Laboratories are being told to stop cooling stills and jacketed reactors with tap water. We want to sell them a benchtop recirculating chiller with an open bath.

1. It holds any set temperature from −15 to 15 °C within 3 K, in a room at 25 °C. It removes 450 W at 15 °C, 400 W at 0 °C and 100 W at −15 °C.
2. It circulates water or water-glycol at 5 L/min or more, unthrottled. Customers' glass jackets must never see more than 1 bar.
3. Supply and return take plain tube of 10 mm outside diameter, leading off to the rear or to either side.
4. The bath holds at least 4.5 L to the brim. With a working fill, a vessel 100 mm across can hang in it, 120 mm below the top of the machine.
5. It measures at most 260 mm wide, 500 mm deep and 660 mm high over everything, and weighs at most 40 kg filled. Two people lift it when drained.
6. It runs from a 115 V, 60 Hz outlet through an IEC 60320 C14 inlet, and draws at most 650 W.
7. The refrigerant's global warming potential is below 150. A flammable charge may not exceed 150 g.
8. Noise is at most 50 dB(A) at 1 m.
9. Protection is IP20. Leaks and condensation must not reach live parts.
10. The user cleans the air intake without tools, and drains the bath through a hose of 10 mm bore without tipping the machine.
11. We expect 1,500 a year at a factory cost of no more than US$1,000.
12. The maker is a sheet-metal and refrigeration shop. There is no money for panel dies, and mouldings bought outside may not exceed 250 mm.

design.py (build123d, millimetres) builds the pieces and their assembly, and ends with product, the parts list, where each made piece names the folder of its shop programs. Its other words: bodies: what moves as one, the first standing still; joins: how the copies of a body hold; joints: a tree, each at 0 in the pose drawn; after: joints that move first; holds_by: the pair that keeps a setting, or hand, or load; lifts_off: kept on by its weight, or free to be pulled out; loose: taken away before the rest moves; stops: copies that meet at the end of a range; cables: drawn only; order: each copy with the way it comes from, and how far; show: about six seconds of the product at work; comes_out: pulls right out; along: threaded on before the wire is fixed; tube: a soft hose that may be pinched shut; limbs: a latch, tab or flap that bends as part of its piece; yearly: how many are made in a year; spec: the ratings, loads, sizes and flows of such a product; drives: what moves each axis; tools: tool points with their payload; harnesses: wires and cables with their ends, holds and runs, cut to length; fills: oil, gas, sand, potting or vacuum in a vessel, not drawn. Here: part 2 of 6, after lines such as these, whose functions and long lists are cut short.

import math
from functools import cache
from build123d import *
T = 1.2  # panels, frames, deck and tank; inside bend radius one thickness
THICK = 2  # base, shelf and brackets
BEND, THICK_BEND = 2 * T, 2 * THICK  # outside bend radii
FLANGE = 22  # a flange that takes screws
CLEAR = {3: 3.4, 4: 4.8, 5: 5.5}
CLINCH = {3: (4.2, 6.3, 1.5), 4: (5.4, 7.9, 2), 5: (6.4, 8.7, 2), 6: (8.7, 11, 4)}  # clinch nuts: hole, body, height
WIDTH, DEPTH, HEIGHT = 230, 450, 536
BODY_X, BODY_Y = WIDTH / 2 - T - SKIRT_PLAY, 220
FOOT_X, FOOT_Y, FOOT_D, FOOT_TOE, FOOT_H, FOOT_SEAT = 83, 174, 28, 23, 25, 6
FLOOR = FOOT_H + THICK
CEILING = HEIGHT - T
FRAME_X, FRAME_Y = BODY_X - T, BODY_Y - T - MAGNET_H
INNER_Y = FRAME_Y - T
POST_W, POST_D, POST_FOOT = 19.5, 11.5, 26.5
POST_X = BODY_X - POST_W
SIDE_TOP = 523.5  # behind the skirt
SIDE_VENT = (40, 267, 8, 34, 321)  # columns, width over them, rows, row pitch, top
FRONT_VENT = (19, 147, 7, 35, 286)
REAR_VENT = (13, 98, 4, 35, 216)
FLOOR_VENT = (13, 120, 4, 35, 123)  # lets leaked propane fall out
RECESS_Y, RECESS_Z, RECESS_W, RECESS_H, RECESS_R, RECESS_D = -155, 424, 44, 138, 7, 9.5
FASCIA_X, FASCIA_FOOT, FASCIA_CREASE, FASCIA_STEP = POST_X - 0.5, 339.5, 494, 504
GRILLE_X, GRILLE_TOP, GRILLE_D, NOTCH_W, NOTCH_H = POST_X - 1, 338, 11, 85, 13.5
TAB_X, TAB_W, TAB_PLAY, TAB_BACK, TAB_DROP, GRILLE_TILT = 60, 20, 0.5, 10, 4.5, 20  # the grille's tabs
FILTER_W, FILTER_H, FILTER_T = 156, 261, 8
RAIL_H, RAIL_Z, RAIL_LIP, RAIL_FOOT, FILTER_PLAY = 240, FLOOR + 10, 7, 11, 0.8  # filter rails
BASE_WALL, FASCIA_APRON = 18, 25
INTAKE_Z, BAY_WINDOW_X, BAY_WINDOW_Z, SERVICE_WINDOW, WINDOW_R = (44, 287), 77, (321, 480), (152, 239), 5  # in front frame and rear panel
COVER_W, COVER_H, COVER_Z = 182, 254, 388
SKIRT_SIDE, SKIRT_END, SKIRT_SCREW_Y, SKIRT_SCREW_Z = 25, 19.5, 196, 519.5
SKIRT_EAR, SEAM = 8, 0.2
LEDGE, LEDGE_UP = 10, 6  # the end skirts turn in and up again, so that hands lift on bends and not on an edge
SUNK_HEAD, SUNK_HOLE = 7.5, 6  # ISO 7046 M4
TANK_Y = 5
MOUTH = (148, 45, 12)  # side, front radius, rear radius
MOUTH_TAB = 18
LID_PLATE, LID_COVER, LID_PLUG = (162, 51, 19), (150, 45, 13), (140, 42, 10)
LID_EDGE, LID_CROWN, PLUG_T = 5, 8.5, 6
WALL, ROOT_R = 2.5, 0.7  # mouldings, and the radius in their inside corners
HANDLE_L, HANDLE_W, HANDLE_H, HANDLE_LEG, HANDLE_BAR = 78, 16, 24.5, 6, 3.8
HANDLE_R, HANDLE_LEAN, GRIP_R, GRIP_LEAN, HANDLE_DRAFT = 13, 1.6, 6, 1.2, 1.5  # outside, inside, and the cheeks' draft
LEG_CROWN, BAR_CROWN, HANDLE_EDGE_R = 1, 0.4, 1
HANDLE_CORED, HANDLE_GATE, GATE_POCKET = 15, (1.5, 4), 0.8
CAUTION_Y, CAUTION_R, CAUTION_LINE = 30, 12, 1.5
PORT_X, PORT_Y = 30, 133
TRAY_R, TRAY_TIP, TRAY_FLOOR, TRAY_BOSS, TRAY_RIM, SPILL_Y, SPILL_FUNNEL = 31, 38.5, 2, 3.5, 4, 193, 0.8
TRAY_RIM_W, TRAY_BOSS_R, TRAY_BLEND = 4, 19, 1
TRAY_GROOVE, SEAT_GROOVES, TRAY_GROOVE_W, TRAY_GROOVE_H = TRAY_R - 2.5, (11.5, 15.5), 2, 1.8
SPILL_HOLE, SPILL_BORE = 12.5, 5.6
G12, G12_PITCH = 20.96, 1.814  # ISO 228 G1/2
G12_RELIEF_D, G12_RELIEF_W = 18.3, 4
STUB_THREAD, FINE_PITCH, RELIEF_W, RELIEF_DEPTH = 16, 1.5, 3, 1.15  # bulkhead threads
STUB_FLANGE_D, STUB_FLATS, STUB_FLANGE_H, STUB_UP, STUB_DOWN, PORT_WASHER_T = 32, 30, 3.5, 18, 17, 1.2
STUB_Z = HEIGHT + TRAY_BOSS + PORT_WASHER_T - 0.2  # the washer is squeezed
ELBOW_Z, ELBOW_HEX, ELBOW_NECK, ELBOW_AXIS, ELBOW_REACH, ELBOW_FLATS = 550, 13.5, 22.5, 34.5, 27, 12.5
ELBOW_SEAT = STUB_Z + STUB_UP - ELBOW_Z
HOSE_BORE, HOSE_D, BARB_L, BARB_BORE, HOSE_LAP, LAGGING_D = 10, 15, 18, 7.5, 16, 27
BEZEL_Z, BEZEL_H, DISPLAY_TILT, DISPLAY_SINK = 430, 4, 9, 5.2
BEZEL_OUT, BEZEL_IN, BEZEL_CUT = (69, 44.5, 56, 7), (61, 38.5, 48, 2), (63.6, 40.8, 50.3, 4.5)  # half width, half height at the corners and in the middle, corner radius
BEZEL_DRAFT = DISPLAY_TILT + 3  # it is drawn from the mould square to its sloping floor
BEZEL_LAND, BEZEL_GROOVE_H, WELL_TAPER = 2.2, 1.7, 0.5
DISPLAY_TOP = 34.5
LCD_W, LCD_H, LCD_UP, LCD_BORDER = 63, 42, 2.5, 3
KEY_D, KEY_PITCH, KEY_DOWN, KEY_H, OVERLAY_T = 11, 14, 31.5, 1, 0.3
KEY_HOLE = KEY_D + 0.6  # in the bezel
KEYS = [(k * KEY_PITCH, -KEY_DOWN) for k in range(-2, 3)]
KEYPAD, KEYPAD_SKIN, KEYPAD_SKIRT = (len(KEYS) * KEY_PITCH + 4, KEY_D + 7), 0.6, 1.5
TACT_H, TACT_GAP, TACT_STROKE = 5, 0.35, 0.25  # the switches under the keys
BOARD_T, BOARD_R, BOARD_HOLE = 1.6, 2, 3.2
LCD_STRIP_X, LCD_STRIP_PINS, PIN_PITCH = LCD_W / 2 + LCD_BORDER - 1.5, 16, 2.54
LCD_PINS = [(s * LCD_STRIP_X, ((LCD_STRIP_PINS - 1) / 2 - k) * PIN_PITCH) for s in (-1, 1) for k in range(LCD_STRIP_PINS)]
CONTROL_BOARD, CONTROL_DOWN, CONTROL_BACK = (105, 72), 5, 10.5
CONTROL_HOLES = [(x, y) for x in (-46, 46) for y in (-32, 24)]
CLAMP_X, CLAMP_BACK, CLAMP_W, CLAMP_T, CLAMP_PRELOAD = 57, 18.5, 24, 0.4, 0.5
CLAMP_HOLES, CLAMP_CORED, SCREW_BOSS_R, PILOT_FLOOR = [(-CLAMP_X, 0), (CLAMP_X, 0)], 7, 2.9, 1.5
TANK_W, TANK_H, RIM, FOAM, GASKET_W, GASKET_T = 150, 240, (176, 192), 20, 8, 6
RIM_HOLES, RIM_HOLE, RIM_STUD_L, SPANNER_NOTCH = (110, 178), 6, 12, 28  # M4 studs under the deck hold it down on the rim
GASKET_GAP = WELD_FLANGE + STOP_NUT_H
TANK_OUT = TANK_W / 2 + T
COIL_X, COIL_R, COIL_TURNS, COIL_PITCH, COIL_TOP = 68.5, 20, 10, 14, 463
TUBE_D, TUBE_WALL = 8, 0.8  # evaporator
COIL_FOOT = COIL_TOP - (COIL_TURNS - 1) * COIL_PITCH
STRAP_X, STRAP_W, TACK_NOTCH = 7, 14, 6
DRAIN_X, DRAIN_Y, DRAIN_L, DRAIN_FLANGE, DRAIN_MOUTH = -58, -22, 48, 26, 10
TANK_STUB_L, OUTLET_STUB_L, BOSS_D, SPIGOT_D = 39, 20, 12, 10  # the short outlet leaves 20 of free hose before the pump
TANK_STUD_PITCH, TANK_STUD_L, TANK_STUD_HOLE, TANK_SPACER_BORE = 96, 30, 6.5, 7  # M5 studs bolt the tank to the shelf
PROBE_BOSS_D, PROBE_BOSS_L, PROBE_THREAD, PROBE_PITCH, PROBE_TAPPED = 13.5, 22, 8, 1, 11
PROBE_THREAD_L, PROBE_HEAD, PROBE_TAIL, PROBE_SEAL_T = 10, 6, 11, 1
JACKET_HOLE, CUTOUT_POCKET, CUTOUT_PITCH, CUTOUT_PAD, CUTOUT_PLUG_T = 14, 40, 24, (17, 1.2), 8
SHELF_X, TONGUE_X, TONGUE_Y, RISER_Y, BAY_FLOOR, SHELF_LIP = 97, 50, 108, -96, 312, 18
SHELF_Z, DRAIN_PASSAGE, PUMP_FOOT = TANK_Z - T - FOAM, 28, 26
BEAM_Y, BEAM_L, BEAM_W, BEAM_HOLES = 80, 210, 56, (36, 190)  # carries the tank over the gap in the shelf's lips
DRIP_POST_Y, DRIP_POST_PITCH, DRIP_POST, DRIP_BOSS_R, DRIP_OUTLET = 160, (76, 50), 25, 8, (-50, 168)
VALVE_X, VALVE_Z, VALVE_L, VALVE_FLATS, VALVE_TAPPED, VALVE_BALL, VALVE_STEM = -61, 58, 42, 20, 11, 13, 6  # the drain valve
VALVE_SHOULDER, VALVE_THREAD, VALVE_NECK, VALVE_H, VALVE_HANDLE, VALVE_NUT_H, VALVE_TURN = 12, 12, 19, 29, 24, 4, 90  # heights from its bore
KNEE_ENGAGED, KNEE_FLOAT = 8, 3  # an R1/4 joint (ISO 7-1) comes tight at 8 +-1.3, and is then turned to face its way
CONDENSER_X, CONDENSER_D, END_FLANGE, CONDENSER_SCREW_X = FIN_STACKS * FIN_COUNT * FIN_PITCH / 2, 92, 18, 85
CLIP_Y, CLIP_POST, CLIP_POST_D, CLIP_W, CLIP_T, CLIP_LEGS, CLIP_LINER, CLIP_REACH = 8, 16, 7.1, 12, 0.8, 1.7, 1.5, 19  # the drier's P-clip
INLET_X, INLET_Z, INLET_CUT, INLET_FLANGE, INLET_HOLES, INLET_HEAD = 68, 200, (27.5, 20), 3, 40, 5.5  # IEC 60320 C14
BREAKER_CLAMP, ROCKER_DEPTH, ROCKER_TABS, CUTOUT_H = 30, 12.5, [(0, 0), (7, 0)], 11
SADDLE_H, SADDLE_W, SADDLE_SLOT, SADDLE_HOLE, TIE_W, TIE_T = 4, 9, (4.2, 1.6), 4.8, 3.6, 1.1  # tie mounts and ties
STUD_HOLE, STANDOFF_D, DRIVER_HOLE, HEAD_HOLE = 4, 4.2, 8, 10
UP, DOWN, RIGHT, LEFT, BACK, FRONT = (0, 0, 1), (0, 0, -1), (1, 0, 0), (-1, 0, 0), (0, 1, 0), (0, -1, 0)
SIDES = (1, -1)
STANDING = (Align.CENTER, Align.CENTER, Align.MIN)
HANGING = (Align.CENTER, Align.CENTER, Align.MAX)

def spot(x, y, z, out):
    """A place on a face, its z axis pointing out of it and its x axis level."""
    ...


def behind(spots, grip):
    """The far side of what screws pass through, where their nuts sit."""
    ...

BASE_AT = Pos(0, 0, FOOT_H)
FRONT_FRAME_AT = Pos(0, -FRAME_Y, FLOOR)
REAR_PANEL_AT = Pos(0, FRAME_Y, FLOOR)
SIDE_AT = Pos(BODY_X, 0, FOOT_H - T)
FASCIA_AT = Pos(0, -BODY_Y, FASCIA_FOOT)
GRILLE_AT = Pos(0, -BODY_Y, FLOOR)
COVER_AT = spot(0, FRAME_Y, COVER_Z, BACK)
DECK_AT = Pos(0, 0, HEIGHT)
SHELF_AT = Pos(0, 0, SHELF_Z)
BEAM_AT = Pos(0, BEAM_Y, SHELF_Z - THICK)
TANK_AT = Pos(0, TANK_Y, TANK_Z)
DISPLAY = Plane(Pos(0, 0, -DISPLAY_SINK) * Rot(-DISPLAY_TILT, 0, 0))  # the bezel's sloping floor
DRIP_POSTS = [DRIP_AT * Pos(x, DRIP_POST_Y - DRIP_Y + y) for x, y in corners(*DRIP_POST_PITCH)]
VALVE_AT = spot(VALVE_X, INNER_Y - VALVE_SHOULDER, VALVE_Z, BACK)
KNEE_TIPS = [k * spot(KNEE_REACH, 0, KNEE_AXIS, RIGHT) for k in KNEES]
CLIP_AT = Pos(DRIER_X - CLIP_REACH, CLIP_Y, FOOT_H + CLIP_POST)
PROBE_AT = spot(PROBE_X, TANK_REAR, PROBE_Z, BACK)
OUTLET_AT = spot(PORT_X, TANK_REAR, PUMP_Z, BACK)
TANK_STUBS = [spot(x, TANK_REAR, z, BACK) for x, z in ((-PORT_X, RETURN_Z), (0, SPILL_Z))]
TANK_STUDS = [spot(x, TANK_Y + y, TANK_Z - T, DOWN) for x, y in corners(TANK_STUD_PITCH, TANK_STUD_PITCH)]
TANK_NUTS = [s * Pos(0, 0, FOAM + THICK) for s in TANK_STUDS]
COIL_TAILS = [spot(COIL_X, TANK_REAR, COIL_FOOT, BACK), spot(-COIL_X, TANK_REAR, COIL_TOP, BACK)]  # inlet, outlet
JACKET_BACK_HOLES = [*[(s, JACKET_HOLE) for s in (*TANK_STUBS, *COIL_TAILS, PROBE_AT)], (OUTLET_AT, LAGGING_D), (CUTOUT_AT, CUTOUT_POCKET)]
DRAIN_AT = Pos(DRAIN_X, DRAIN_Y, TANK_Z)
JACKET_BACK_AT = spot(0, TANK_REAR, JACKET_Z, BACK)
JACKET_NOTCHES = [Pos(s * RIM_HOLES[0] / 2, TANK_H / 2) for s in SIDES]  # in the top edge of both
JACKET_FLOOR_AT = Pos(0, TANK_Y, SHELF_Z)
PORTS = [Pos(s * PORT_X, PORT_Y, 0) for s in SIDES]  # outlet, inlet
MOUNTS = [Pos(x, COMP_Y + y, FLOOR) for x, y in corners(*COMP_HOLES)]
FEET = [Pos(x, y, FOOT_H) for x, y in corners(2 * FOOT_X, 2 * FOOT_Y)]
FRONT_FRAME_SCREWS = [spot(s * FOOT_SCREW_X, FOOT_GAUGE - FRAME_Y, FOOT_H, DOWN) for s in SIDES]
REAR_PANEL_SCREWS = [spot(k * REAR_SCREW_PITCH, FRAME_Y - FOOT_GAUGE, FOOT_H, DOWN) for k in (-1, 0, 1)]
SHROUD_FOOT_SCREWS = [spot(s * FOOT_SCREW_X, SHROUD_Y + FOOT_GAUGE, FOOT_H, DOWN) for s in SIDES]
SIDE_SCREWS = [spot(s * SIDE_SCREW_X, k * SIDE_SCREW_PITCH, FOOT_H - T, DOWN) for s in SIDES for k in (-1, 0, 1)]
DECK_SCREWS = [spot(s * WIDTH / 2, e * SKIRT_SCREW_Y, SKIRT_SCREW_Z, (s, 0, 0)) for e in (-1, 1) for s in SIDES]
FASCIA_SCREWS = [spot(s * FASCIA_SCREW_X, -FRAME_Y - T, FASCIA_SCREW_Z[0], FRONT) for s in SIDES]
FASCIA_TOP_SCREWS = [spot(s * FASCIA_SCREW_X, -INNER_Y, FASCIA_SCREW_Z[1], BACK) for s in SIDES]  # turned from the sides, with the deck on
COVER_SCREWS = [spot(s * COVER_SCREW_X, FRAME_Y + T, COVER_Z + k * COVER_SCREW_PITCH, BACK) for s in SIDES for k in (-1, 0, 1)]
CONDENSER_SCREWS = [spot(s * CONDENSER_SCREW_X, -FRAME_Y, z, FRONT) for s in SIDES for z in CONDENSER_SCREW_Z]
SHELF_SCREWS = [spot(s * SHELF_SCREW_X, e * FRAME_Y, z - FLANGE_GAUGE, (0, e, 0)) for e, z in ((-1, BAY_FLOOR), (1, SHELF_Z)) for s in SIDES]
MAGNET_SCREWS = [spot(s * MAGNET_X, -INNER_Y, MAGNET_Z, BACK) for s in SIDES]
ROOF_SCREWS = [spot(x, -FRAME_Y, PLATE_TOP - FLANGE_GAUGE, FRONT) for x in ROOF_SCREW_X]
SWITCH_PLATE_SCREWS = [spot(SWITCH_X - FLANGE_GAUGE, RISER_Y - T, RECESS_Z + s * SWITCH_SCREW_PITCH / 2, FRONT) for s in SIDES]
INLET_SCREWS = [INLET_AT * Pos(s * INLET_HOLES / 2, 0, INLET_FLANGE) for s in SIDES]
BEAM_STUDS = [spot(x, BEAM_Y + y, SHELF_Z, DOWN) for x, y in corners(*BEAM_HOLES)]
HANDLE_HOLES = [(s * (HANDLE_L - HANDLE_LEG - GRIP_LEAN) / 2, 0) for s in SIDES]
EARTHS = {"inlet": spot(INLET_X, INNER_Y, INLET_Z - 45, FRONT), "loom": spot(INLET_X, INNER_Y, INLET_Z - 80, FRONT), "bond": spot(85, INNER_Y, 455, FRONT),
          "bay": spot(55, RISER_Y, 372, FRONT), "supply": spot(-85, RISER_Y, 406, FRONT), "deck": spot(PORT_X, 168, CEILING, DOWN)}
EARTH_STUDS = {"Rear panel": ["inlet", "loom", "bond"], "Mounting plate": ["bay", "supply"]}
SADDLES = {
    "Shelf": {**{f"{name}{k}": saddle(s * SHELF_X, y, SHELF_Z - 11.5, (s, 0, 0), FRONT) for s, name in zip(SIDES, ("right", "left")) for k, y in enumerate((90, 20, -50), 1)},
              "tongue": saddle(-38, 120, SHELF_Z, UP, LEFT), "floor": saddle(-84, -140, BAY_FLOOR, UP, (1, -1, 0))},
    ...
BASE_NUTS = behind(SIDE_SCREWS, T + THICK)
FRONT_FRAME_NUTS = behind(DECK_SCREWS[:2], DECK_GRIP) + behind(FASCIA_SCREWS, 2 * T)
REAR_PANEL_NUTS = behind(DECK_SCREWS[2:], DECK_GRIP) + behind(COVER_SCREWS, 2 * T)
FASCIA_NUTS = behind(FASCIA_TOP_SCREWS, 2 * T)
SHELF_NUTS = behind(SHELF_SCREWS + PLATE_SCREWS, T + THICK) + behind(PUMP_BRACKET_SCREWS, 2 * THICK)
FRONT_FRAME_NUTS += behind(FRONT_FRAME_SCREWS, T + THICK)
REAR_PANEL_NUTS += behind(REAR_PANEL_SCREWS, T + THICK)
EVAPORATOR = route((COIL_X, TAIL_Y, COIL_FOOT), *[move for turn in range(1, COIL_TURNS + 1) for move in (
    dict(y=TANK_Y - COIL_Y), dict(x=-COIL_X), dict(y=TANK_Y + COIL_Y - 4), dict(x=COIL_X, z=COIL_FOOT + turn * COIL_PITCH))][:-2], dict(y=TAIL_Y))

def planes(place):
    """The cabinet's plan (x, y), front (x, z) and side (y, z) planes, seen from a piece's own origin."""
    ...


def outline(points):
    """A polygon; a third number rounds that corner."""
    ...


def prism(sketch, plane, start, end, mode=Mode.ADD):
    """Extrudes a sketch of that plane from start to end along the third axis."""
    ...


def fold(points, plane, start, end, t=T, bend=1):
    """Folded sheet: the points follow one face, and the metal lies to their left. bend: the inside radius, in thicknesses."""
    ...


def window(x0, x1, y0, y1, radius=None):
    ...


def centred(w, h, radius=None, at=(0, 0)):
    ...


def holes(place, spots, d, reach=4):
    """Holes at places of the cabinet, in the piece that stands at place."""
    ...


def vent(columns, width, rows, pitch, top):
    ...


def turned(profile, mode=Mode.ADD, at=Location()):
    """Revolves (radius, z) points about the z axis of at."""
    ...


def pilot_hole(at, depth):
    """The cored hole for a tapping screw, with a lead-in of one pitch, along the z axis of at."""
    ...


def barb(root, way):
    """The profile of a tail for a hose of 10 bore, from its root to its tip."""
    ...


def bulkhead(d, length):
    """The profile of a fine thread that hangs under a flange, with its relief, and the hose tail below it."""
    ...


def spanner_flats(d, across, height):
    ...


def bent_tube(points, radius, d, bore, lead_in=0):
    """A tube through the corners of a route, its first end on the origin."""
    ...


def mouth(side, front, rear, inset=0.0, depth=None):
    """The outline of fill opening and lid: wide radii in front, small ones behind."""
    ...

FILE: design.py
def barrel(x, corner, middle, radius, grow=0.0, top=None):
    """The bezel's outline: straight sides between two arcs, or under a straight top."""
    x, corner, middle = x + grow, corner + grow, middle + grow
    with BuildSketch() as shape:
        with BuildLine():
            high = top + grow if top else corner
            ThreePointArc((-x, -corner), (0, -middle), (x, -corner))
            Line((x, -corner), (x, high))
            Line((x, high), (-x, high)) if top else ThreePointArc((x, high), (0, middle), (-x, high))
            Line((-x, high), (-x, -corner))
        make_face()
        fillet(shape.vertices(), radius + grow)
    return shape.sketch


def d_shell(grow=0.0):
    """The cut-out of a nine-way D connector."""
    return outline([(-8.5 - grow, -5 - grow, 2), (8.5 + grow, -5 - grow, 2), (11 + grow, 5 + grow, 2), (-11 - grow, 5 + grow, 2)])


# ---------------------------------------------------------------- frame
def make_base():
    plan, front, _ = planes(BASE_AT)
    wall_y, flat_x = FRAME_Y - FLANGE - 2, FRAME_X - THICK_BEND
    tilt = math.radians(GRILLE_TILT)
    slot_back = -BODY_Y + BEND + (TAB_BACK - BEND) * math.cos(tilt) + (BEND + TAB_DROP) * math.sin(tilt)  # the tipped grille's tabs bear here
    with BuildPart() as base:
        fold([(-FRAME_X, FOOT_H + BASE_WALL), (-FRAME_X, FOOT_H), (FRAME_X, FOOT_H), (FRAME_X, FOOT_H + BASE_WALL)], front, -wall_y, wall_y, THICK)
        prism(centred(2 * flat_x, 2 * FRAME_Y), plan, FOOT_H, FLOOR)
        prism(window(-FASCIA_X, FASCIA_X, -BODY_Y, -FRAME_Y), plan, FOOT_H, FLOOR)  # the sill under the grille
        for x in (-TAB_X, TAB_X):
            prism(window(x - TAB_W / 2 - TAB_PLAY, x + TAB_W / 2 + TAB_PLAY, -BODY_Y + TAB_BACK - BEND, slot_back), plan, FOOT_H, FLOOR, Mode.SUBTRACT)
        prism(vent(*FLOOR_VENT), plan, FOOT_H, FLOOR, Mode.SUBTRACT)
        holes(BASE_AT, FRONT_FRAME_SCREWS + REAR_PANEL_SCREWS + SHROUD_FOOT_SCREWS, CLEAR[4])
        holes(BASE_AT, BASE_NUTS, CLINCH[4][0])
        holes(BASE_AT, FEET, CLINCH[5][0])
        holes(BASE_AT, MOUNTS, CLINCH[6][0])
        holes(BASE_AT, [CLIP_AT * Pos(0, 0, -CLIP_POST)], CLIP_POST_D)
        holes(BASE_AT, [Pos(*DRIP_OUTLET, FOOT_H)], HOSE_D + 1)
    return base.part


def make_front_frame():
    plan, front, side = planes(FRONT_FRAME_AT)
    with BuildPart() as frame:
        fold([(-FRAME_X, FLANGE - FRAME_Y), (-FRAME_X, -FRAME_Y), (FRAME_X, -FRAME_Y), (FRAME_X, FLANGE - FRAME_Y)], plan, FLOOR + BEND, CEILING)
        fold([(-FRAME_Y, FLOOR + 10), (-FRAME_Y, FLOOR), (FLANGE - FRAME_Y, FLOOR)], side, 3 - CONDENSER_X, CONDENSER_X - 3)
        prism(window(-CONDENSER_X, CONDENSER_X, *INTAKE_Z, WINDOW_R), front, -FRAME_Y, -INNER_Y, Mode.SUBTRACT)
        prism(window(-BAY_WINDOW_X, BAY_WINDOW_X, *BAY_WINDOW_Z, WINDOW_R), front, -FRAME_Y, -INNER_Y, Mode.SUBTRACT)  # the power board comes out here, and the supply's screws are reached
        holes(FRONT_FRAME_AT, [spot(s.position.X, -FRAME_Y, s.position.Z, FRONT) for s in SWITCH_PLATE_SCREWS], DRIVER_HOLE)
        holes(FRONT_FRAME_AT, CONDENSER_SCREWS + SHELF_SCREWS[:2] + ROOF_SCREWS + FASCIA_TOP_SCREWS, CLEAR[4])
        holes(FRONT_FRAME_AT, MAGNET_SCREWS, CLEAR[3])
        holes(FRONT_FRAME_AT, FRONT_FRAME_NUTS, CLINCH[4][0])
        holes(FRONT_FRAME_AT, SADDLES["Front frame"].values(), SADDLE_HOLE)
    return frame.part


def make_rear_panel():
    plan, front, side = planes(REAR_PANEL_AT)
    with BuildPart() as panel:
        fold([(FRAME_X, FRAME_Y - FLANGE), (FRAME_X, FRAME_Y), (-FRAME_X, FRAME_Y), (-FRAME_X, FRAME_Y - FLANGE)], plan, FLOOR + BEND, CEILING)
        fold([(FRAME_Y - FLANGE, FLOOR), (FRAME_Y, FLOOR), (FRAME_Y, FLOOR + 10)], side, 6 - FRAME_X, FRAME_X - 6)
        for opening in (vent(*REAR_VENT), centred(*SERVICE_WINDOW, WINDOW_R, (0, COVER_Z)), centred(*INLET_CUT[::-1], 1, (INLET_X, INLET_Z))):
            prism(opening, front, INNER_Y, FRAME_Y, Mode.SUBTRACT)
        holes(REAR_PANEL_AT, SHELF_SCREWS[2:], CLEAR[4])
        holes(REAR_PANEL_AT, REAR_PANEL_NUTS, CLINCH[4][0])
        holes(REAR_PANEL_AT, behind(INLET_SCREWS, INLET_FLANGE), CLINCH[3][0])
        holes(REAR_PANEL_AT, [VALVE_AT], VALVE_THREAD + 0.5, VALVE_NECK)
        with BuildSketch(front.offset(-FRAME_Y)), Locations((KNEE_TIPS[1].position.X, VALVE_Z)):
            SlotCenterToCenter(2 * KNEE_FLOAT, HOSE_BORE + 2)  # takes the spout however deep it is screwed in, and keeps the valve from turning
        extrude(amount=T, mode=Mode.SUBTRACT)
        holes(REAR_PANEL_AT, SADDLES["Rear panel"].values(), SADDLE_HOLE)
        holes(REAR_PANEL_AT, [EARTHS[name] for name in EARTH_STUDS["Rear panel"]], STUD_HOLE)
    return panel.part


def make_service_cover():
    with BuildPart() as cover:
        extrude(centred(COVER_W, COVER_H, 3), T)
        holes(COVER_AT, COVER_SCREWS, CLEAR[4])
    return cover.part


def make_shelf():
    _, front, side = planes(SHELF_AT)
    with BuildPart() as shelf:
        fold([(TONGUE_Y, SHELF_Z), (RISER_Y, SHELF_Z), (RISER_Y, BAY_FLOOR), (THICK_BEND - INNER_Y, BAY_FLOOR)], side, THICK_BEND - SHELF_X, SHELF_X - THICK_BEND, THICK)
        fold([(10 - INNER_Y, BAY_FLOOR), (-INNER_Y, BAY_FLOOR), (-INNER_Y, BAY_FLOOR - FLANGE)], side, THICK_BEND - TONGUE_X, TONGUE_X - THICK_BEND, THICK)
        fold([(INNER_Y, SHELF_Z - FLANGE), (INNER_Y, SHELF_Z), (TONGUE_Y, SHELF_Z)], side, THICK_BEND - TONGUE_X, TONGUE_X - THICK_BEND, THICK)  # the tongue under the pump
        for x, start, end in ((SHELF_X, RISER_Y + 12, TONGUE_Y), (TONGUE_X, TONGUE_Y + 3, INNER_Y - 5)):
            fold([(x, SHELF_Z - SHELF_LIP), (x, SHELF_Z), (-x, SHELF_Z), (-x, SHELF_Z - SHELF_LIP)], front, start, end, THICK)
        holes(SHELF_AT, SHELF_NUTS, CLINCH[4][0])
        holes(SHELF_AT, BEAM_STUDS, STUD_HOLE)
        holes(SHELF_AT, TANK_NUTS, TANK_STUD_HOLE)
        holes(SHELF_AT, behind(DRIP_POSTS, -DRIP_POST), CLIP_POST_D)
        holes(SHELF_AT, SADDLES["Shelf"].values(), SADDLE_HOLE)
        holes(SHELF_AT, [Pos(DRAIN_X, DRAIN_Y, SHELF_Z)], DRAIN_PASSAGE)
    return shelf.part


def make_shelf_beam():
    x = BEAM_W / 2
    with BuildPart() as beam:
        fold([(x, -SHELF_LIP), (x, 0), (-x, 0), (-x, -SHELF_LIP)], Plane.XZ, -BEAM_L / 2, BEAM_L / 2, THICK)
        holes(BEAM_AT, behind(BEAM_STUDS, -THICK), CLEAR[4])
        holes(BEAM_AT, SHELF_NUTS[-1:], HEAD_HOLE)  # round a nut of the pump's bracket
    return beam.part


# ---------------------------------------------------------------- skin
@cache
def make_left_panel():
    plan, front, side = planes(SIDE_AT)
    lip_y = BODY_Y - POST_D
    with BuildPart() as panel:
        fold([(POST_X, -lip_y), (POST_X, -BODY_Y), (BODY_X, -BODY_Y), (BODY_X, BODY_Y), (POST_X, BODY_Y), (POST_X, lip_y)], plan, POST_FOOT, SIDE_TOP)
        fold([(POST_X, FOOT_H - T), (BODY_X, FOOT_H - T), (BODY_X, POST_FOOT)], front, BEND - BODY_Y, BODY_Y - BEND)
        prism(window(POST_X, BODY_X - BEND, -BODY_Y, BODY_Y), plan, FOOT_H - T, FOOT_H)
        for end in SIDES:
            prism(centred(FOOT_D + 3, FOOT_D + 4, 6, (FOOT_X, end * FOOT_Y)), plan, FOOT_H - T, FOOT_H, Mode.SUBTRACT)  # round the feet
            prism(centred(5.5, 16, 2, (end * SKIRT_SCREW_Y, SKIRT_SCREW_Z + 5)), side, FRAME_X, BODY_X, Mode.SUBTRACT)  # slips up round the deck's screws
        prism(vent(*SIDE_VENT), side, FRAME_X, BODY_X, Mode.SUBTRACT)
        holes(SIDE_AT, SIDE_SCREWS[:3], CLEAR[4])
    return panel.part


def make_right_panel():
    with BuildPart() as panel:
        add(make_left_panel())
        prism(centred(RECESS_W, RECESS_H, RECESS_R, (RECESS_Y, RECESS_Z)), planes(SIDE_AT)[2], FRAME_X, BODY_X, Mode.SUBTRACT)
    return panel.part


def make_recess_collar():
    with BuildPart() as collar:
        with BuildSketch():
            RectangleRounded(RECESS_W + 2 * T, RECESS_H + 2 * T, RECESS_R + T)
            RectangleRounded(RECESS_W, RECESS_H, RECESS_R, mode=Mode.SUBTRACT)
            split(bisect_by=Plane.YZ)  # two like halves
        extrude(amount=-RECESS_D)
    return collar.part


def make_fascia():
    _, front, side = planes(FASCIA_AT)
    back = -FRAME_Y - T
    with BuildPart() as fascia:
        fold([(back, CEILING - 4), (back, FASCIA_STEP), (-BODY_Y, FASCIA_CREASE), (-BODY_Y, FASCIA_FOOT), (back, FASCIA_FOOT), (back, FASCIA_FOOT - FASCIA_APRON)], side, -FASCIA_X, FASCIA_X)
        prism(Pos(0, BEZEL_Z) * barrel(*BEZEL_CUT), front, -BODY_Y, T - BODY_Y, Mode.SUBTRACT)
        holes(FASCIA_AT, FASCIA_SCREWS, CLEAR[4])
        holes(FASCIA_AT, FASCIA_NUTS, CLINCH[4][0])
    return fascia.part


def make_grille():
    plan, front, side = planes(GRILLE_AT)
    x, low = NOTCH_W / 2, GRILLE_TOP - NOTCH_H
    with BuildPart() as grille:
        fold([(-GRILLE_X, GRILLE_D - BODY_Y), (-GRILLE_X, -BODY_Y), (GRILLE_X, -BODY_Y), (GRILLE_X, GRILLE_D - BODY_Y)], plan, FLOOR + BEND, GRILLE_TOP)
        fold([(-BODY_Y, FLOOR + 10), (-BODY_Y, FLOOR), (TAB_BACK - BEND - BODY_Y, FLOOR)], side, BEND - GRILLE_X + 0.5, GRILLE_X - BEND - 0.5)
        for at in (-TAB_X, TAB_X):
            fold([(BEND - BODY_Y, FLOOR), (TAB_BACK - T - BODY_Y, FLOOR), (TAB_BACK - T - BODY_Y, FLOOR - TAB_DROP)], side, at - TAB_W / 2, at + TAB_W / 2)
        notch = [(x + 4, GRILLE_TOP + 1), (x + 4, GRILLE_TOP), (x, GRILLE_TOP, 3), (x, low, 4)]
        prism(outline(notch + [(-p[0], *p[1:]) for p in notch[::-1]]), front, -BODY_Y, T - BODY_Y, Mode.SUBTRACT)
        prism(vent(*FRONT_VENT), front, -BODY_Y, T - BODY_Y, Mode.SUBTRACT)
    return grille.part


def make_filter_rail():
    with BuildPart() as rail:
        fold([(-RAIL_LIP, FILTER_T + FILTER_PLAY), (0, FILTER_T + FILTER_PLAY), (0, 0), (RAIL_FOOT, 0)], Plane.XY, -RAIL_H / 2, RAIL_H / 2)
    return rail.part


def make_air_filter():
    with BuildPart() as mesh:
        Box(FILTER_W, FILTER_T, FILTER_H, align=(Align.CENTER, Align.MIN, Align.MIN))
        chamfer(mesh.edges().filter_by(Axis.X), T)
        prism(window(8 - FILTER_W / 2, FILTER_W / 2 - 8, 8, FILTER_H - 8), Plane.XZ, 3, FILTER_T, Mode.SUBTRACT)  # the mesh lies in the front of its frame
    return mesh.part


def make_deck():
    plan, front, side = planes(DECK_AT)
    x, y, edge = WIDTH / 2, DEPTH / 2, MOUTH[0] / 2
    tab_foot, tab_face = HEIGHT - MOUTH_TAB, edge - BEND
    top, hem, low, ear = HEIGHT - BEND - SEAM, HEIGHT - SKIRT_END, HEIGHT - SKIRT_SIDE, y - SKIRT_EAR
    with BuildPart() as deck:
        fold([(x, HEIGHT - 5), (x, HEIGHT), (-x, HEIGHT), (-x, HEIGHT - 5)], front, BEND - y, y - BEND)
        fold([(y, HEIGHT - 5), (y, HEIGHT), (-y, HEIGHT), (-y, HEIGHT - 5)], side, BEND - x, x - BEND)
        skirt = [(y - BEND, top), (y - BEND, hem), (SKIRT_SCREW_Y - 1, low)]
        for start in (-x, x - T):
            prism(outline(skirt + [(-u, v) for u, v in skirt[::-1]]), side, start, start + T)
        seam = [(y - BEND, top), (ear - SEAM, top), (ear - SEAM, low), (ear, low), (ear, top - SEAM), (y - BEND, top - SEAM)]
        for s in SIDES:
            fold([(s * x, s * ear), (s * x, s * y), (-s * x, s * y), (-s * x, s * ear)], plan, hem, top - SEAM)
            prism(outline([(s * u, v) for u, v in seam]), side, -x, x, Mode.SUBTRACT)
        reach = POST_X - 2  # the ledges lie between the side panels' posts
        prism(window(-reach - T, reach + T, hem - 1, hem + 3), front, -y, y, Mode.SUBTRACT)  # with a relief at each end of the bend
        for s in SIDES:
            fold([(s * (y - LEDGE), hem + LEDGE_UP), (s * (y - LEDGE), hem), (s * y, hem), (s * y, hem + 5)][::s], side, -reach, reach)
        prism(Pos(0, TANK_Y) * mouth(*MOUTH), plan, CEILING, HEIGHT, Mode.SUBTRACT)
        # Three tabs turn down into the tank.
        half = edge - MOUTH[1]
        fold([(TANK_Y - tab_face, HEIGHT - 10), (TANK_Y - tab_face, HEIGHT), (TANK_Y - edge - 1, HEIGHT)], side, -half, half)
        prism(outline([(-half, HEIGHT - 10), (-half, tab_foot, 5), (half, tab_foot, 5), (half, HEIGHT - 10)]), front, TANK_Y - tab_face - T, TANK_Y - tab_face)
        start, end = TANK_Y - half, TANK_Y + edge - MOUTH[2]
        for s in SIDES:
            fold([(s * (edge + 1), HEIGHT), (s * tab_face, HEIGHT), (s * tab_face, HEIGHT - 10)][::s], front, start, end)
            prism(outline([(start, HEIGHT - 10), (start, tab_foot, 5), (end, tab_foot, 5), (end, HEIGHT - 10)]), side, *sorted((s * tab_face, s * (tab_face + T))))
        holes(DECK_AT, [p * DECK_AT for p in PORTS], STUB_THREAD + 0.5)
        holes(DECK_AT, [Pos(0, SPILL_Y, HEIGHT)], SPILL_HOLE)
        with Locations(*[DECK_AT.inverse() * s for s in DECK_SCREWS]):
            CounterSinkHole(SUNK_HOLE / 2, SUNK_HEAD / 2, 2 * T, 90)
    return deck.part


# ---------------------------------------------------------------- lid and ports
def lid_sheet(shape, thickness):
    with BuildPart() as sheet:
        with BuildSketch():
            add(mouth(*shape))
            with Locations(*HANDLE_HOLES):
                Circle(CLEAR[3] / 2, mode=Mode.SUBTRACT)
        extrude(amount=thickness)
    return sheet.part


def make_lid_plate():
    return lid_sheet(LID_PLATE, T)


def make_lid_plug():
    return lid_sheet(LID_PLUG, PLUG_T)


def lid_land():
    """The flat of the lid's crown, under the handle."""
    return mouth(HANDLE_L + 6, 9, 3, depth=HANDLE_W + 8)

def make_lid_cover():
    land = lid_land()
    with BuildPart() as hollow:
        loft([mouth(*LID_COVER, WALL), Pos(0, 0, LID_EDGE - WALL) * mouth(*LID_COVER, WALL + 0.2), Pos(0, 0, LID_CROWN - WALL) * land], ruled=True)
        fillet([e for e in hollow.edges() if abs(e.center().Z - LID_EDGE + WALL) < 0.01], WALL / 2)
        with Locations(*HANDLE_HOLES):
            Cone(3.3, 3.5, LID_CROWN, align=STANDING, mode=Mode.SUBTRACT)  # bosses round the handle's screws
        fillet(hollow.faces().sort_by(Axis.Z)[-1].inner_wires().edges(), ROOT_R)
    with BuildPart() as pocket:  # room for the stub of the handle's gate
        Box(HANDLE_GATE[0], HANDLE_GATE[1] + 1, 2 * GATE_POCKET)
        fillet(pocket.edges().filter_by(Axis.Y), ROOT_R)
    with BuildPart() as cover:
        extrude(mouth(*LID_COVER), LID_EDGE, taper=2)
        fillet(cover.edges().group_by(Axis.Z)[-1], 1.6)
        loft([Pos(0, 0, LID_EDGE) * mouth(*LID_COVER, 2), Pos(0, 0, LID_CROWN) * land], ruled=True)
        add(hollow.part, mode=Mode.SUBTRACT)
        with Locations(*HANDLE_HOLES):
            Cone(CLEAR[3] / 2 + 0.1, CLEAR[3] / 2, LID_CROWN, align=STANDING, mode=Mode.SUBTRACT)
        with Locations((0, 0, LID_CROWN)), GridLocations(HANDLE_L - HANDLE_GATE[0], 0, 2, 1):
            add(pocket.part, mode=Mode.SUBTRACT)
        slope = math.degrees(math.atan2(LID_CROWN - LID_EDGE, LID_COVER[0] / 2 - 2 - (HANDLE_W + 8) / 2))
        with BuildSketch(Plane(Pos(0, 2 - LID_COVER[0] / 2, LID_EDGE - 0.1) * Rot(slope, 0, 0))):  # the raised caution triangle
            with Locations((0, CAUTION_Y)):
                RegularPolygon(CAUTION_R, 3, rotation=90)
                RegularPolygon(CAUTION_R - 2 * CAUTION_LINE, 3, rotation=90, mode=Mode.SUBTRACT)
        extrude(amount=0.5, taper=45)
    return cover.part


def arch(x, top, lean, radius):
    """A leaning arch with round shoulders, begun a little under its feet."""
    return outline([(x, -1), (x - lean, top, radius), (lean - x, top, radius), (-x, -1)])


def handle_cheeks():
    foot, top = HANDLE_W / 2, HANDLE_H + 1
    narrow = foot - top * math.tan(math.radians(HANDLE_DRAFT))
    return outline([(-foot, 0), (foot, 0), (narrow, top), (-narrow, top)])


def make_lid_handle():
    x, inner, under = HANDLE_L / 2, HANDLE_L / 2 - HANDLE_LEG, HANDLE_H - HANDLE_BAR
    stations = [(Plane.XZ.offset(k * (HANDLE_W / 2 + 0.1)), abs(k) * LEG_CROWN, abs(k) * BAR_CROWN) for k in (-1, 0, 1)]
    with BuildPart() as handle:  # a bow that is crowned on both faces
        loft([plane * arch(x - leg, HANDLE_H - bar, HANDLE_LEAN, HANDLE_R - leg) for plane, leg, bar in stations])
        loft([plane * arch(inner + leg, under + bar, GRIP_LEAN, GRIP_R + leg) for plane, leg, bar in stations], mode=Mode.SUBTRACT)
        prism(handle_cheeks(), Plane.YZ, -HANDLE_L, HANDLE_L, Mode.INTERSECT)
        cheeks = handle.faces().sort_by(Axis.Y)
        fillet([e for f in (cheeks[0], cheeks[-1]) for e in f.edges() if e.center().Z > 1], HANDLE_EDGE_R)
        for x, y in HANDLE_HOLES:
            pilot_hole(Pos(x, y), HANDLE_CORED)
            for s in SIDES:  # core the leg
                turned([(0, 0), (1.5, 0), (1.2, HANDLE_CORED, 1), (0, HANDLE_CORED)], Mode.SUBTRACT, Pos(x, y + s * (HANDLE_W + 1) / 4))
    return handle.part


def tray_outline(radius):
    with BuildSketch() as shape:
        Polygon((-PORT_X, 0), (PORT_X, 0), (0, TRAY_TIP), align=None)
        offset(amount=radius)
    return shape.sketch


def tray_grooves(grow=0.0):
    """The grooves that core the tray's rim and its two seats from below."""
    half, under_seat = TRAY_GROOVE_W / 2 + grow, TRAY_BOSS - TRAY_FLOOR + grow
    with BuildPart() as grooves:
        for s, mode in zip(SIDES, (Mode.ADD, Mode.SUBTRACT)):
            extrude(tray_outline(TRAY_GROOVE + s * half), TRAY_GROOVE_H + grow, taper=s * 5, mode=mode)
        fillet(grooves.edges().group_by(Axis.Z)[-1], ROOT_R)
        for s in SIDES:
            for r in SEAT_GROOVES:
                turned([(r - half, 0), (r + half, 0), (r + half - 0.15, under_seat, ROOT_R), (r - half + 0.15, under_seat, ROOT_R)], at=Pos(s * PORT_X, 0))
    return grooves.part


def make_port_tray():
    spill = Pos(0, SPILL_Y - PORT_Y)
    with BuildPart() as tray:
        extrude(tray_outline(TRAY_R), TRAY_RIM, taper=2)
        extrude(Pos(0, 0, TRAY_RIM) * tray_outline(TRAY_R - TRAY_RIM_W), TRAY_FLOOR - TRAY_RIM, taper=25, mode=Mode.SUBTRACT)
        fillet(tray.edges().group_by(Axis.Z)[-1], 2)
        for s in SIDES:
            turned([(0, TRAY_FLOOR), (TRAY_BOSS_R, TRAY_FLOOR), (TRAY_BOSS_R - 1, TRAY_BOSS, 1.5), (0, TRAY_BOSS)], at=Pos(s * PORT_X, 0))
        fillet(tray.faces().filter_by(Plane.XY).sort_by(Axis.Z)[1].edges(), TRAY_BLEND)
        for s in SIDES:
            turned([(0, 0), (STUB_THREAD / 2 + 0.25, 0), (STUB_THREAD / 2 + 0.35, TRAY_BOSS), (0, TRAY_BOSS)], Mode.SUBTRACT, Pos(s * PORT_X, 0))
        turned([(0, 1), (SPILL_HOLE / 2, 1), (SPILL_HOLE / 2, 0), (HOSE_BORE / 2 + 0.3, 0, ROOT_R), (HOSE_BORE / 2, -BARB_L), (0, -BARB_L)], at=spill)  # spigot of the spill hose
        turned([(0, TRAY_FLOOR), (SPILL_BORE / 2 + 1.2, TRAY_FLOOR), (SPILL_BORE / 2 + 0.3, TRAY_FLOOR - SPILL_FUNNEL), (SPILL_BORE / 2, -BARB_L), (0, -BARB_L)], Mode.SUBTRACT, spill)
        add(tray_grooves(), mode=Mode.SUBTRACT)
    return tray.part


def make_port_stub():
    r, neck = STUB_FLANGE_D / 2, STUB_FLANGE_H + G12_RELIEF_W
    with BuildPart() as stub:  # G1/2 above the flange
        turned([(BARB_BORE / 2, STUB_UP), (G12 / 2 - 1.2, STUB_UP), (G12 / 2, STUB_UP - 1.2), (G12 / 2, neck), (G12_RELIEF_D / 2, neck), (G12_RELIEF_D / 2, STUB_FLANGE_H),
                (r - 0.4, STUB_FLANGE_H), (r, STUB_FLANGE_H - 0.4), (r, 0), *bulkhead(STUB_THREAD, STUB_DOWN)])
        spanner_flats(STUB_FLANGE_D, STUB_FLATS, STUB_FLANGE_H)
    return stub.part


@cache
def make_thread_tape():
    r, top = G12 / 2, ELBOW_Z - STUB_Z - STUB_FLANGE_H
    with BuildPart() as tape:
        turned([(G12_RELIEF_D / 2, 0), (r - 0.3, 0), (r + 0.4, 1.5), (r + 0.4, top), (r, top), (r, G12_RELIEF_W), (G12_RELIEF_D / 2, G12_RELIEF_W)])
    return tape.part


def make_elbow_nut():
    with BuildPart() as nut:
        add(hexagon(24, ELBOW_HEX))
        turned([(0, ELBOW_HEX), (9.2, ELBOW_HEX), (9.2, ELBOW_NECK - 0.6), (8.6, ELBOW_NECK), (0, ELBOW_NECK)])
        turned([(0, 0), (G12 / 2, 0), (G12 / 2, ELBOW_SEAT), (4, ELBOW_SEAT), (4, 12), (6.05, 12), (6.05, 14.95), (6.85, 14.95), (6.85, 17.05), (6.05, 17.05), (6.05, ELBOW_NECK), (0, ELBOW_NECK)], Mode.SUBTRACT)
    return nut.part


def make_elbow_body():
    arm = spot(0, 0, ELBOW_AXIS, BACK)
    with BuildPart() as body:
        turned([(0, 12.05), (6, 12.05), (6, 15), (6.8, 15), (6.8, 17), (6, 17), (6, ELBOW_NECK + 0.1), (7.3, ELBOW_NECK + 0.1), (7.3, ELBOW_AXIS + 7.3, 6.5), (0, ELBOW_AXIS + 7.3)])
        turned([(0, 0), (7.2, 0), (7.2, 10.5), (7.9, 11), (7.9, 20), (7.6, 20.3), (7.9, 20.6), (7.9, 22.5), (6, 22.5), (6, 24.5), (7.7, 24.5), (7.7, ELBOW_REACH, 0.8), (0, ELBOW_REACH)], at=arm)
        with Locations((0, 0, ELBOW_NECK + 1)):
            spanner_flats(21, ELBOW_FLATS, ELBOW_AXIS)  # the forged knee's flat cheeks
        turned([(0, 0), (3.8, 0), (3.8, ELBOW_REACH - 17), (5.05, ELBOW_REACH - 17), (5.05, ELBOW_REACH - 0.6), (5.6, ELBOW_REACH), (0, ELBOW_REACH)], Mode.SUBTRACT, arm)  # takes 10 mm tube
        Cylinder(4, ELBOW_AXIS + 4, align=STANDING, mode=Mode.SUBTRACT)
    return body.part


# ---------------------------------------------------------------- controller
def well_sections(depth):
    """Mouth and floor of the display's well, that deep in its wall."""
    return [Pos(0, 0, BEZEL_H - 1 - 0.2 * depth) * barrel(*BEZEL_IN, depth), DISPLAY.offset(-depth) * barrel(*BEZEL_IN, depth - WELL_TAPER, DISPLAY_TOP)]


def make_bezel():
    with BuildPart() as well:
        loft([*[Pos(0, 0, BEZEL_H - down) * barrel(*BEZEL_IN, out) for down, out in ((0, 1.5), (0.3, 0.6))], *well_sections(0)], ruled=True)
        fillet(well.faces().filter_by(DISPLAY).edges(), ROOT_R)
    with BuildPart() as bezel:
        extrude(barrel(*BEZEL_OUT), BEZEL_H, taper=BEZEL_DRAFT)
        fillet(bezel.edges().group_by(Axis.Z)[-1], 3.5)
        extrude(barrel(*BEZEL_OUT, -BEZEL_LAND), BEZEL_GROOVE_H, taper=BEZEL_DRAFT, mode=Mode.SUBTRACT)  # cores the rim from behind
        loft(well_sections(WALL), ruled=True)
        fillet(bezel.faces().filter_by(Plane.XY).sort_by(Axis.Z)[-2].edges(), ROOT_R)
        add(well.part, mode=Mode.SUBTRACT)
        for points, back, cored in ((CONTROL_HOLES, CONTROL_BACK, 0), (CLAMP_HOLES, CLAMP_BACK, CLAMP_CORED)):  # bosses
            for x, y in points:
                at, r = DISPLAY.location * Pos(x, y), SCREW_BOSS_R
                turned([(0, -back), (r, -back), (r + 0.2, -WALL, ROOT_R), (r + 1, -WALL), (r + 1, -1), (0, -1)], at=at)
                pilot_hole(at * Pos(0, 0, -back), back - cored - PILOT_FLOOR)
        for x, y in CLAMP_HOLES:  # cores the long bosses from under the overlay
            turned([(0, 0), (1.5, 0), (1.3, -CLAMP_CORED, ROOT_R), (0, -CLAMP_CORED)], Mode.SUBTRACT, DISPLAY.location * Pos(x, y))
        with BuildSketch(DISPLAY):
            with Locations((0, LCD_UP)):
                RectangleRounded(LCD_W + 2 * LCD_BORDER + 0.8, LCD_H + 2 * LCD_BORDER + 0.8, 0.8)
            with Locations(*KEYS):
                Circle(KEY_HOLE / 2)
        extrude(amount=-WALL, mode=Mode.SUBTRACT)
    return bezel.part


def make_overlay():
    with BuildPart() as overlay:
        with BuildSketch():
            add(barrel(*BEZEL_IN, -WELL_TAPER - ROOT_R, DISPLAY_TOP))
            with Locations((0, LCD_UP)):
                RectangleRounded(LCD_W, LCD_H, 2, mode=Mode.SUBTRACT)
            with Locations(*KEYS):
                Circle(KEY_D / 2 + 0.2, mode=Mode.SUBTRACT)
        extrude(amount=OVERLAY_T)
    return overlay.part


def make_keypad():
    (w, h), skin, plunger = KEYPAD, KEYPAD_SKIN, TACT_H + TACT_GAP - CONTROL_BACK
    with BuildPart() as pad:
        with Locations((0, 0, -WALL)):
            Box(w, h, CONTROL_BACK - WALL, align=HANGING)  # a skirt that stands on the board
        with Locations((0, 0, -WALL - skin)):
            Box(w - 2 * KEYPAD_SKIRT, h - 2 * KEYPAD_SKIRT, CONTROL_BACK, align=HANGING, mode=Mode.SUBTRACT)
        fillet(pad.edges().filter_by(Axis.Z), 1.5)
        for x, _ in KEYS:
            turned([(0, KEY_H), (KEY_D / 2, KEY_H, 0.5), (KEY_D / 2, -WALL - skin / 2), (2, -WALL - skin / 2), (1.8, plunger), (0, plunger)], at=Pos(x, 0))
    return pad.part


def make_display():
    w, h = LCD_W + 2 * LCD_BORDER, LCD_H + 2 * LCD_BORDER
    with BuildPart() as display:
        Box(w, h, 6, align=HANGING)
        with GridLocations(2 * LCD_STRIP_X, 0, 2, 1):
            Box(2.5, LCD_STRIP_PINS * PIN_PITCH, CONTROL_BACK, align=HANGING)  # pin strips
        with Locations(*LCD_PINS):
            Box(0.64, 0.64, CONTROL_BACK + 3, align=HANGING)
    return display.part


def bare_board(size, points, pins=()):
    with BuildPart() as board:
        with BuildSketch():
            RectangleRounded(*size, BOARD_R)
            with Locations(*points):
                Circle(BOARD_HOLE / 2, mode=Mode.SUBTRACT)
            if pins:
                with Locations(*pins):
                    Circle(0.5, mode=Mode.SUBTRACT)
        extrude(amount=BOARD_T)
    return board.part


def make_control_board():
    return bare_board(CONTROL_BOARD, [(x, y + CONTROL_DOWN) for x, y in CONTROL_HOLES], [(x, y + CONTROL_DOWN + LCD_UP) for x, y in LCD_PINS])


def make_bezel_clamp():  # a leaf at its free shape; each leg presses with 20 N
    x = BEZEL_CUT[0] + 4
    fascia = (DISPLAY.location * Pos(0, 0, -CLAMP_BACK)).inverse() * Pos(0, 0, CLAMP_PRELOAD - T)
    with BuildPart() as clamp:
        fold([(-x, 30), (-x, -CLAMP_T), (x, -CLAMP_T), (x, 30)], Plane.XZ, -CLAMP_W / 2, CLAMP_W / 2, CLAMP_T, 4)
        split(bisect_by=Plane(fascia), keep=Keep.BOTTOM)  # the legs stand on the fascia's back
        with Locations(*CLAMP_HOLES):
            Hole(CLEAR[3] / 2)
    return clamp.part


# ---------------------------------------------------------------- tank
def make_tank_wall():
    inside = TANK_W / 2
    with BuildPart() as wall:
        fold([(-TANK_OUT, inside), (-TANK_OUT, -TANK_OUT), (TANK_OUT, -TANK_OUT), (TANK_OUT, inside)], Plane.XY, 0, TANK_H - T)
        fillet(wall.edges().filter_by(Axis.X).group_by(Axis.Y)[-1].group_by(Axis.Z)[0], T)  # lies in the back's bend
    return wall.part


def make_tank_back():
    with BuildPart() as back:
        fold([(-TANK_OUT, -T), (TANK_OUT, -T), (TANK_OUT, TANK_H - T)], Plane.YZ, -TANK_OUT, TANK_OUT)
        holes(TANK_AT, [DRAIN_AT], BOSS_D + 0.2)
        holes(TANK_AT, TANK_STUBS + [OUTLET_AT, PROBE_AT], SPIGOT_D + 0.2)
        holes(TANK_AT, COIL_TAILS, TUBE_D + 0.2)
    return back.part


def make_tank_rim():
    with BuildPart() as rim:
        with BuildSketch():
            RectangleRounded(*RIM, 5)
            RectangleRounded(TANK_W, TANK_W, T, mode=Mode.SUBTRACT)
            with GridLocations(*RIM_HOLES, 2, 2):
                Circle(RIM_HOLE / 2, mode=Mode.SUBTRACT)
        extrude(amount=T)
    return rim.part


def make_tank_gasket():  # at its free thickness; the rim's studs squeeze it by 30%
    inside = TANK_W + 1
    with BuildPart() as gasket:
        with BuildSketch():
            RectangleRounded(inside + 2 * GASKET_W, inside + 2 * GASKET_W, 5)
            RectangleRounded(inside, inside, T, mode=Mode.SUBTRACT)
        extrude(amount=GASKET_T)
    return gasket.part


def make_evaporator():
    return bent_tube(EVAPORATOR, COIL_R, TUBE_D, TUBE_D - 2 * TUBE_WALL)


def make_coil_strap():
    w, tip = TUBE_D + 2 * T + 0.2, COIL_PITCH + TUBE_D
    with BuildPart() as strap:
        fold([(0, COIL_TOP - COIL_FOOT + TUBE_D / 2 + 1), (0, -T), (w, -T), (w, tip)], Plane.YZ, -STRAP_W / 2, STRAP_W / 2)
        prism(outline([(-TACK_NOTCH / 2, tip), (0, tip - TACK_NOTCH, 1.5), (TACK_NOTCH / 2, tip)]), Plane.XZ, w - T, w, Mode.SUBTRACT)  # the tack weld lies in this notch
    return strap.part


def make_drain_boss():
    r, mouth_r, bore_r = DRAIN_FLANGE / 2, DRAIN_MOUTH / 2, BARB_BORE / 2
    with BuildPart() as boss:
        turned([(bore_r, T + bore_r - mouth_r), (mouth_r, T), (r - 0.5, T), (r, T - 0.5), (r, 0), (BOSS_D / 2, 0), (BOSS_D / 2, BARB_L - DRAIN_L), *barb(BARB_L - DRAIN_L, -1)])
    return boss.part


SPIGOT = [(SPIGOT_D / 2 - 0.3, -T), (SPIGOT_D / 2, 0.3 - T), (SPIGOT_D / 2, 0)]  # locates a boss in the tank's back for welding


def welded_stub(length):
    with BuildPart() as stub:
        turned([(BARB_BORE / 2, -T), *SPIGOT, (BOSS_D / 2, 0), (BOSS_D / 2, length - BARB_L), *barb(length - BARB_L, 1)])
    return stub.part


def make_tank_stub():
    return welded_stub(TANK_STUB_L)


def make_outlet_stub():
    return welded_stub(OUTLET_STUB_L)


def make_probe_boss():  # M8 x 1
    outside, r, drilled, floor = PROBE_BOSS_D / 2, PROBE_THREAD / 2, (PROBE_THREAD - PROBE_PITCH) / 2, PROBE_BOSS_L - PROBE_TAPPED
    with BuildPart() as boss:
        turned([(drilled, -T), *SPIGOT, (outside, 0), (outside, PROBE_BOSS_L - 0.3), (outside - 0.3, PROBE_BOSS_L), (r, PROBE_BOSS_L), (r, floor), (drilled, floor)])
    return boss.part


def make_jacket_front():
    with BuildPart() as foam:
        Box(2 * (TANK_OUT + FOAM), TANK_H, FOAM, align=STANDING)
        with Locations(*JACKET_NOTCHES):
            Cylinder(SPANNER_NOTCH / 2, FOAM, align=STANDING, mode=Mode.SUBTRACT)  # room for a spanner on the rim's nuts
    return foam.part


@cache
def make_rim_wrap():  # fills that notch once the nut is tight
    with BuildPart() as wrap:
        Cylinder(SPANNER_NOTCH / 2, FOAM, align=STANDING)
        split(bisect_by=Plane.XZ)
        with Locations(spot(0, 0, RIM_HOLES[1] / 2 - TANK_OUT, FRONT)):
            Cylinder(5, RIM_STUD_L - GASKET_GAP - T, align=STANDING, mode=Mode.SUBTRACT)
    return wrap.part


def make_jacket_side():
    with BuildPart() as foam:
        Box(2 * TANK_OUT, TANK_H, FOAM, align=STANDING)
    return foam.part


def make_jacket_back():
    with BuildPart() as foam:
        add(make_jacket_front())
        for place, d in JACKET_BACK_HOLES:
            holes(JACKET_BACK_AT, [place], d, FOAM)
    return foam.part


def make_jacket_floor():
    with BuildPart() as foam:
        Box(2 * (TANK_OUT + FOAM), 2 * (TANK_OUT + FOAM), FOAM, align=STANDING)
        holes(JACKET_FLOOR_AT, [DRAIN_AT, *TANK_STUDS], JACKET_HOLE, 2 * FOAM)
    return foam.part


def make_probe():
    with BuildPart() as probe:
        add(hexagon(13, PROBE_HEAD))
        turned([(0, -60), (1.5, -60, 1), (1.5, -PROBE_THREAD_L), (PROBE_THREAD / 2, -PROBE_THREAD_L), (PROBE_THREAD / 2, 1), (2.5, 1), (2.5, PROBE_TAIL), (0, PROBE_TAIL)])
    return probe.part


def make_probe_wrap():  # at its free bore
    end = PROBE_BOSS_L + PROBE_SEAL_T + PROBE_TAIL - FOAM
    step = end - PROBE_TAIL + PROBE_HEAD
    with BuildPart() as wrap:
        turned([(6.5, 0), (LAGGING_D / 2, 0), (LAGGING_D / 2, end, 4), (2.3, end), (2.3, step), (6.5, step)])
    return wrap.part


def make_cutout():  # half-inch disc thermostat
    with BuildPart() as cutout:
        with BuildSketch():
            SlotOverall(32, 8)
            Circle(10)
            with GridLocations(CUTOUT_PITCH, 0, 2, 1):
                Circle(CLEAR[3] / 2, mode=Mode.SUBTRACT)
        extrude(amount=1)
        Cylinder(7.5, CUTOUT_H, align=STANDING)
    return cutout.part


def make_cutout_pad():  # at its free thickness
    with BuildPart() as pad:
        Cylinder(CUTOUT_PAD[0] / 2, CUTOUT_PAD[1], align=STANDING)
    return pad.part


def make_cutout_plug():  # shuts the pocket round the cut-out's leads
    return make_ring(CUTOUT_PLUG_T, CUTOUT_POCKET, CUTOUT_PLUG_T)
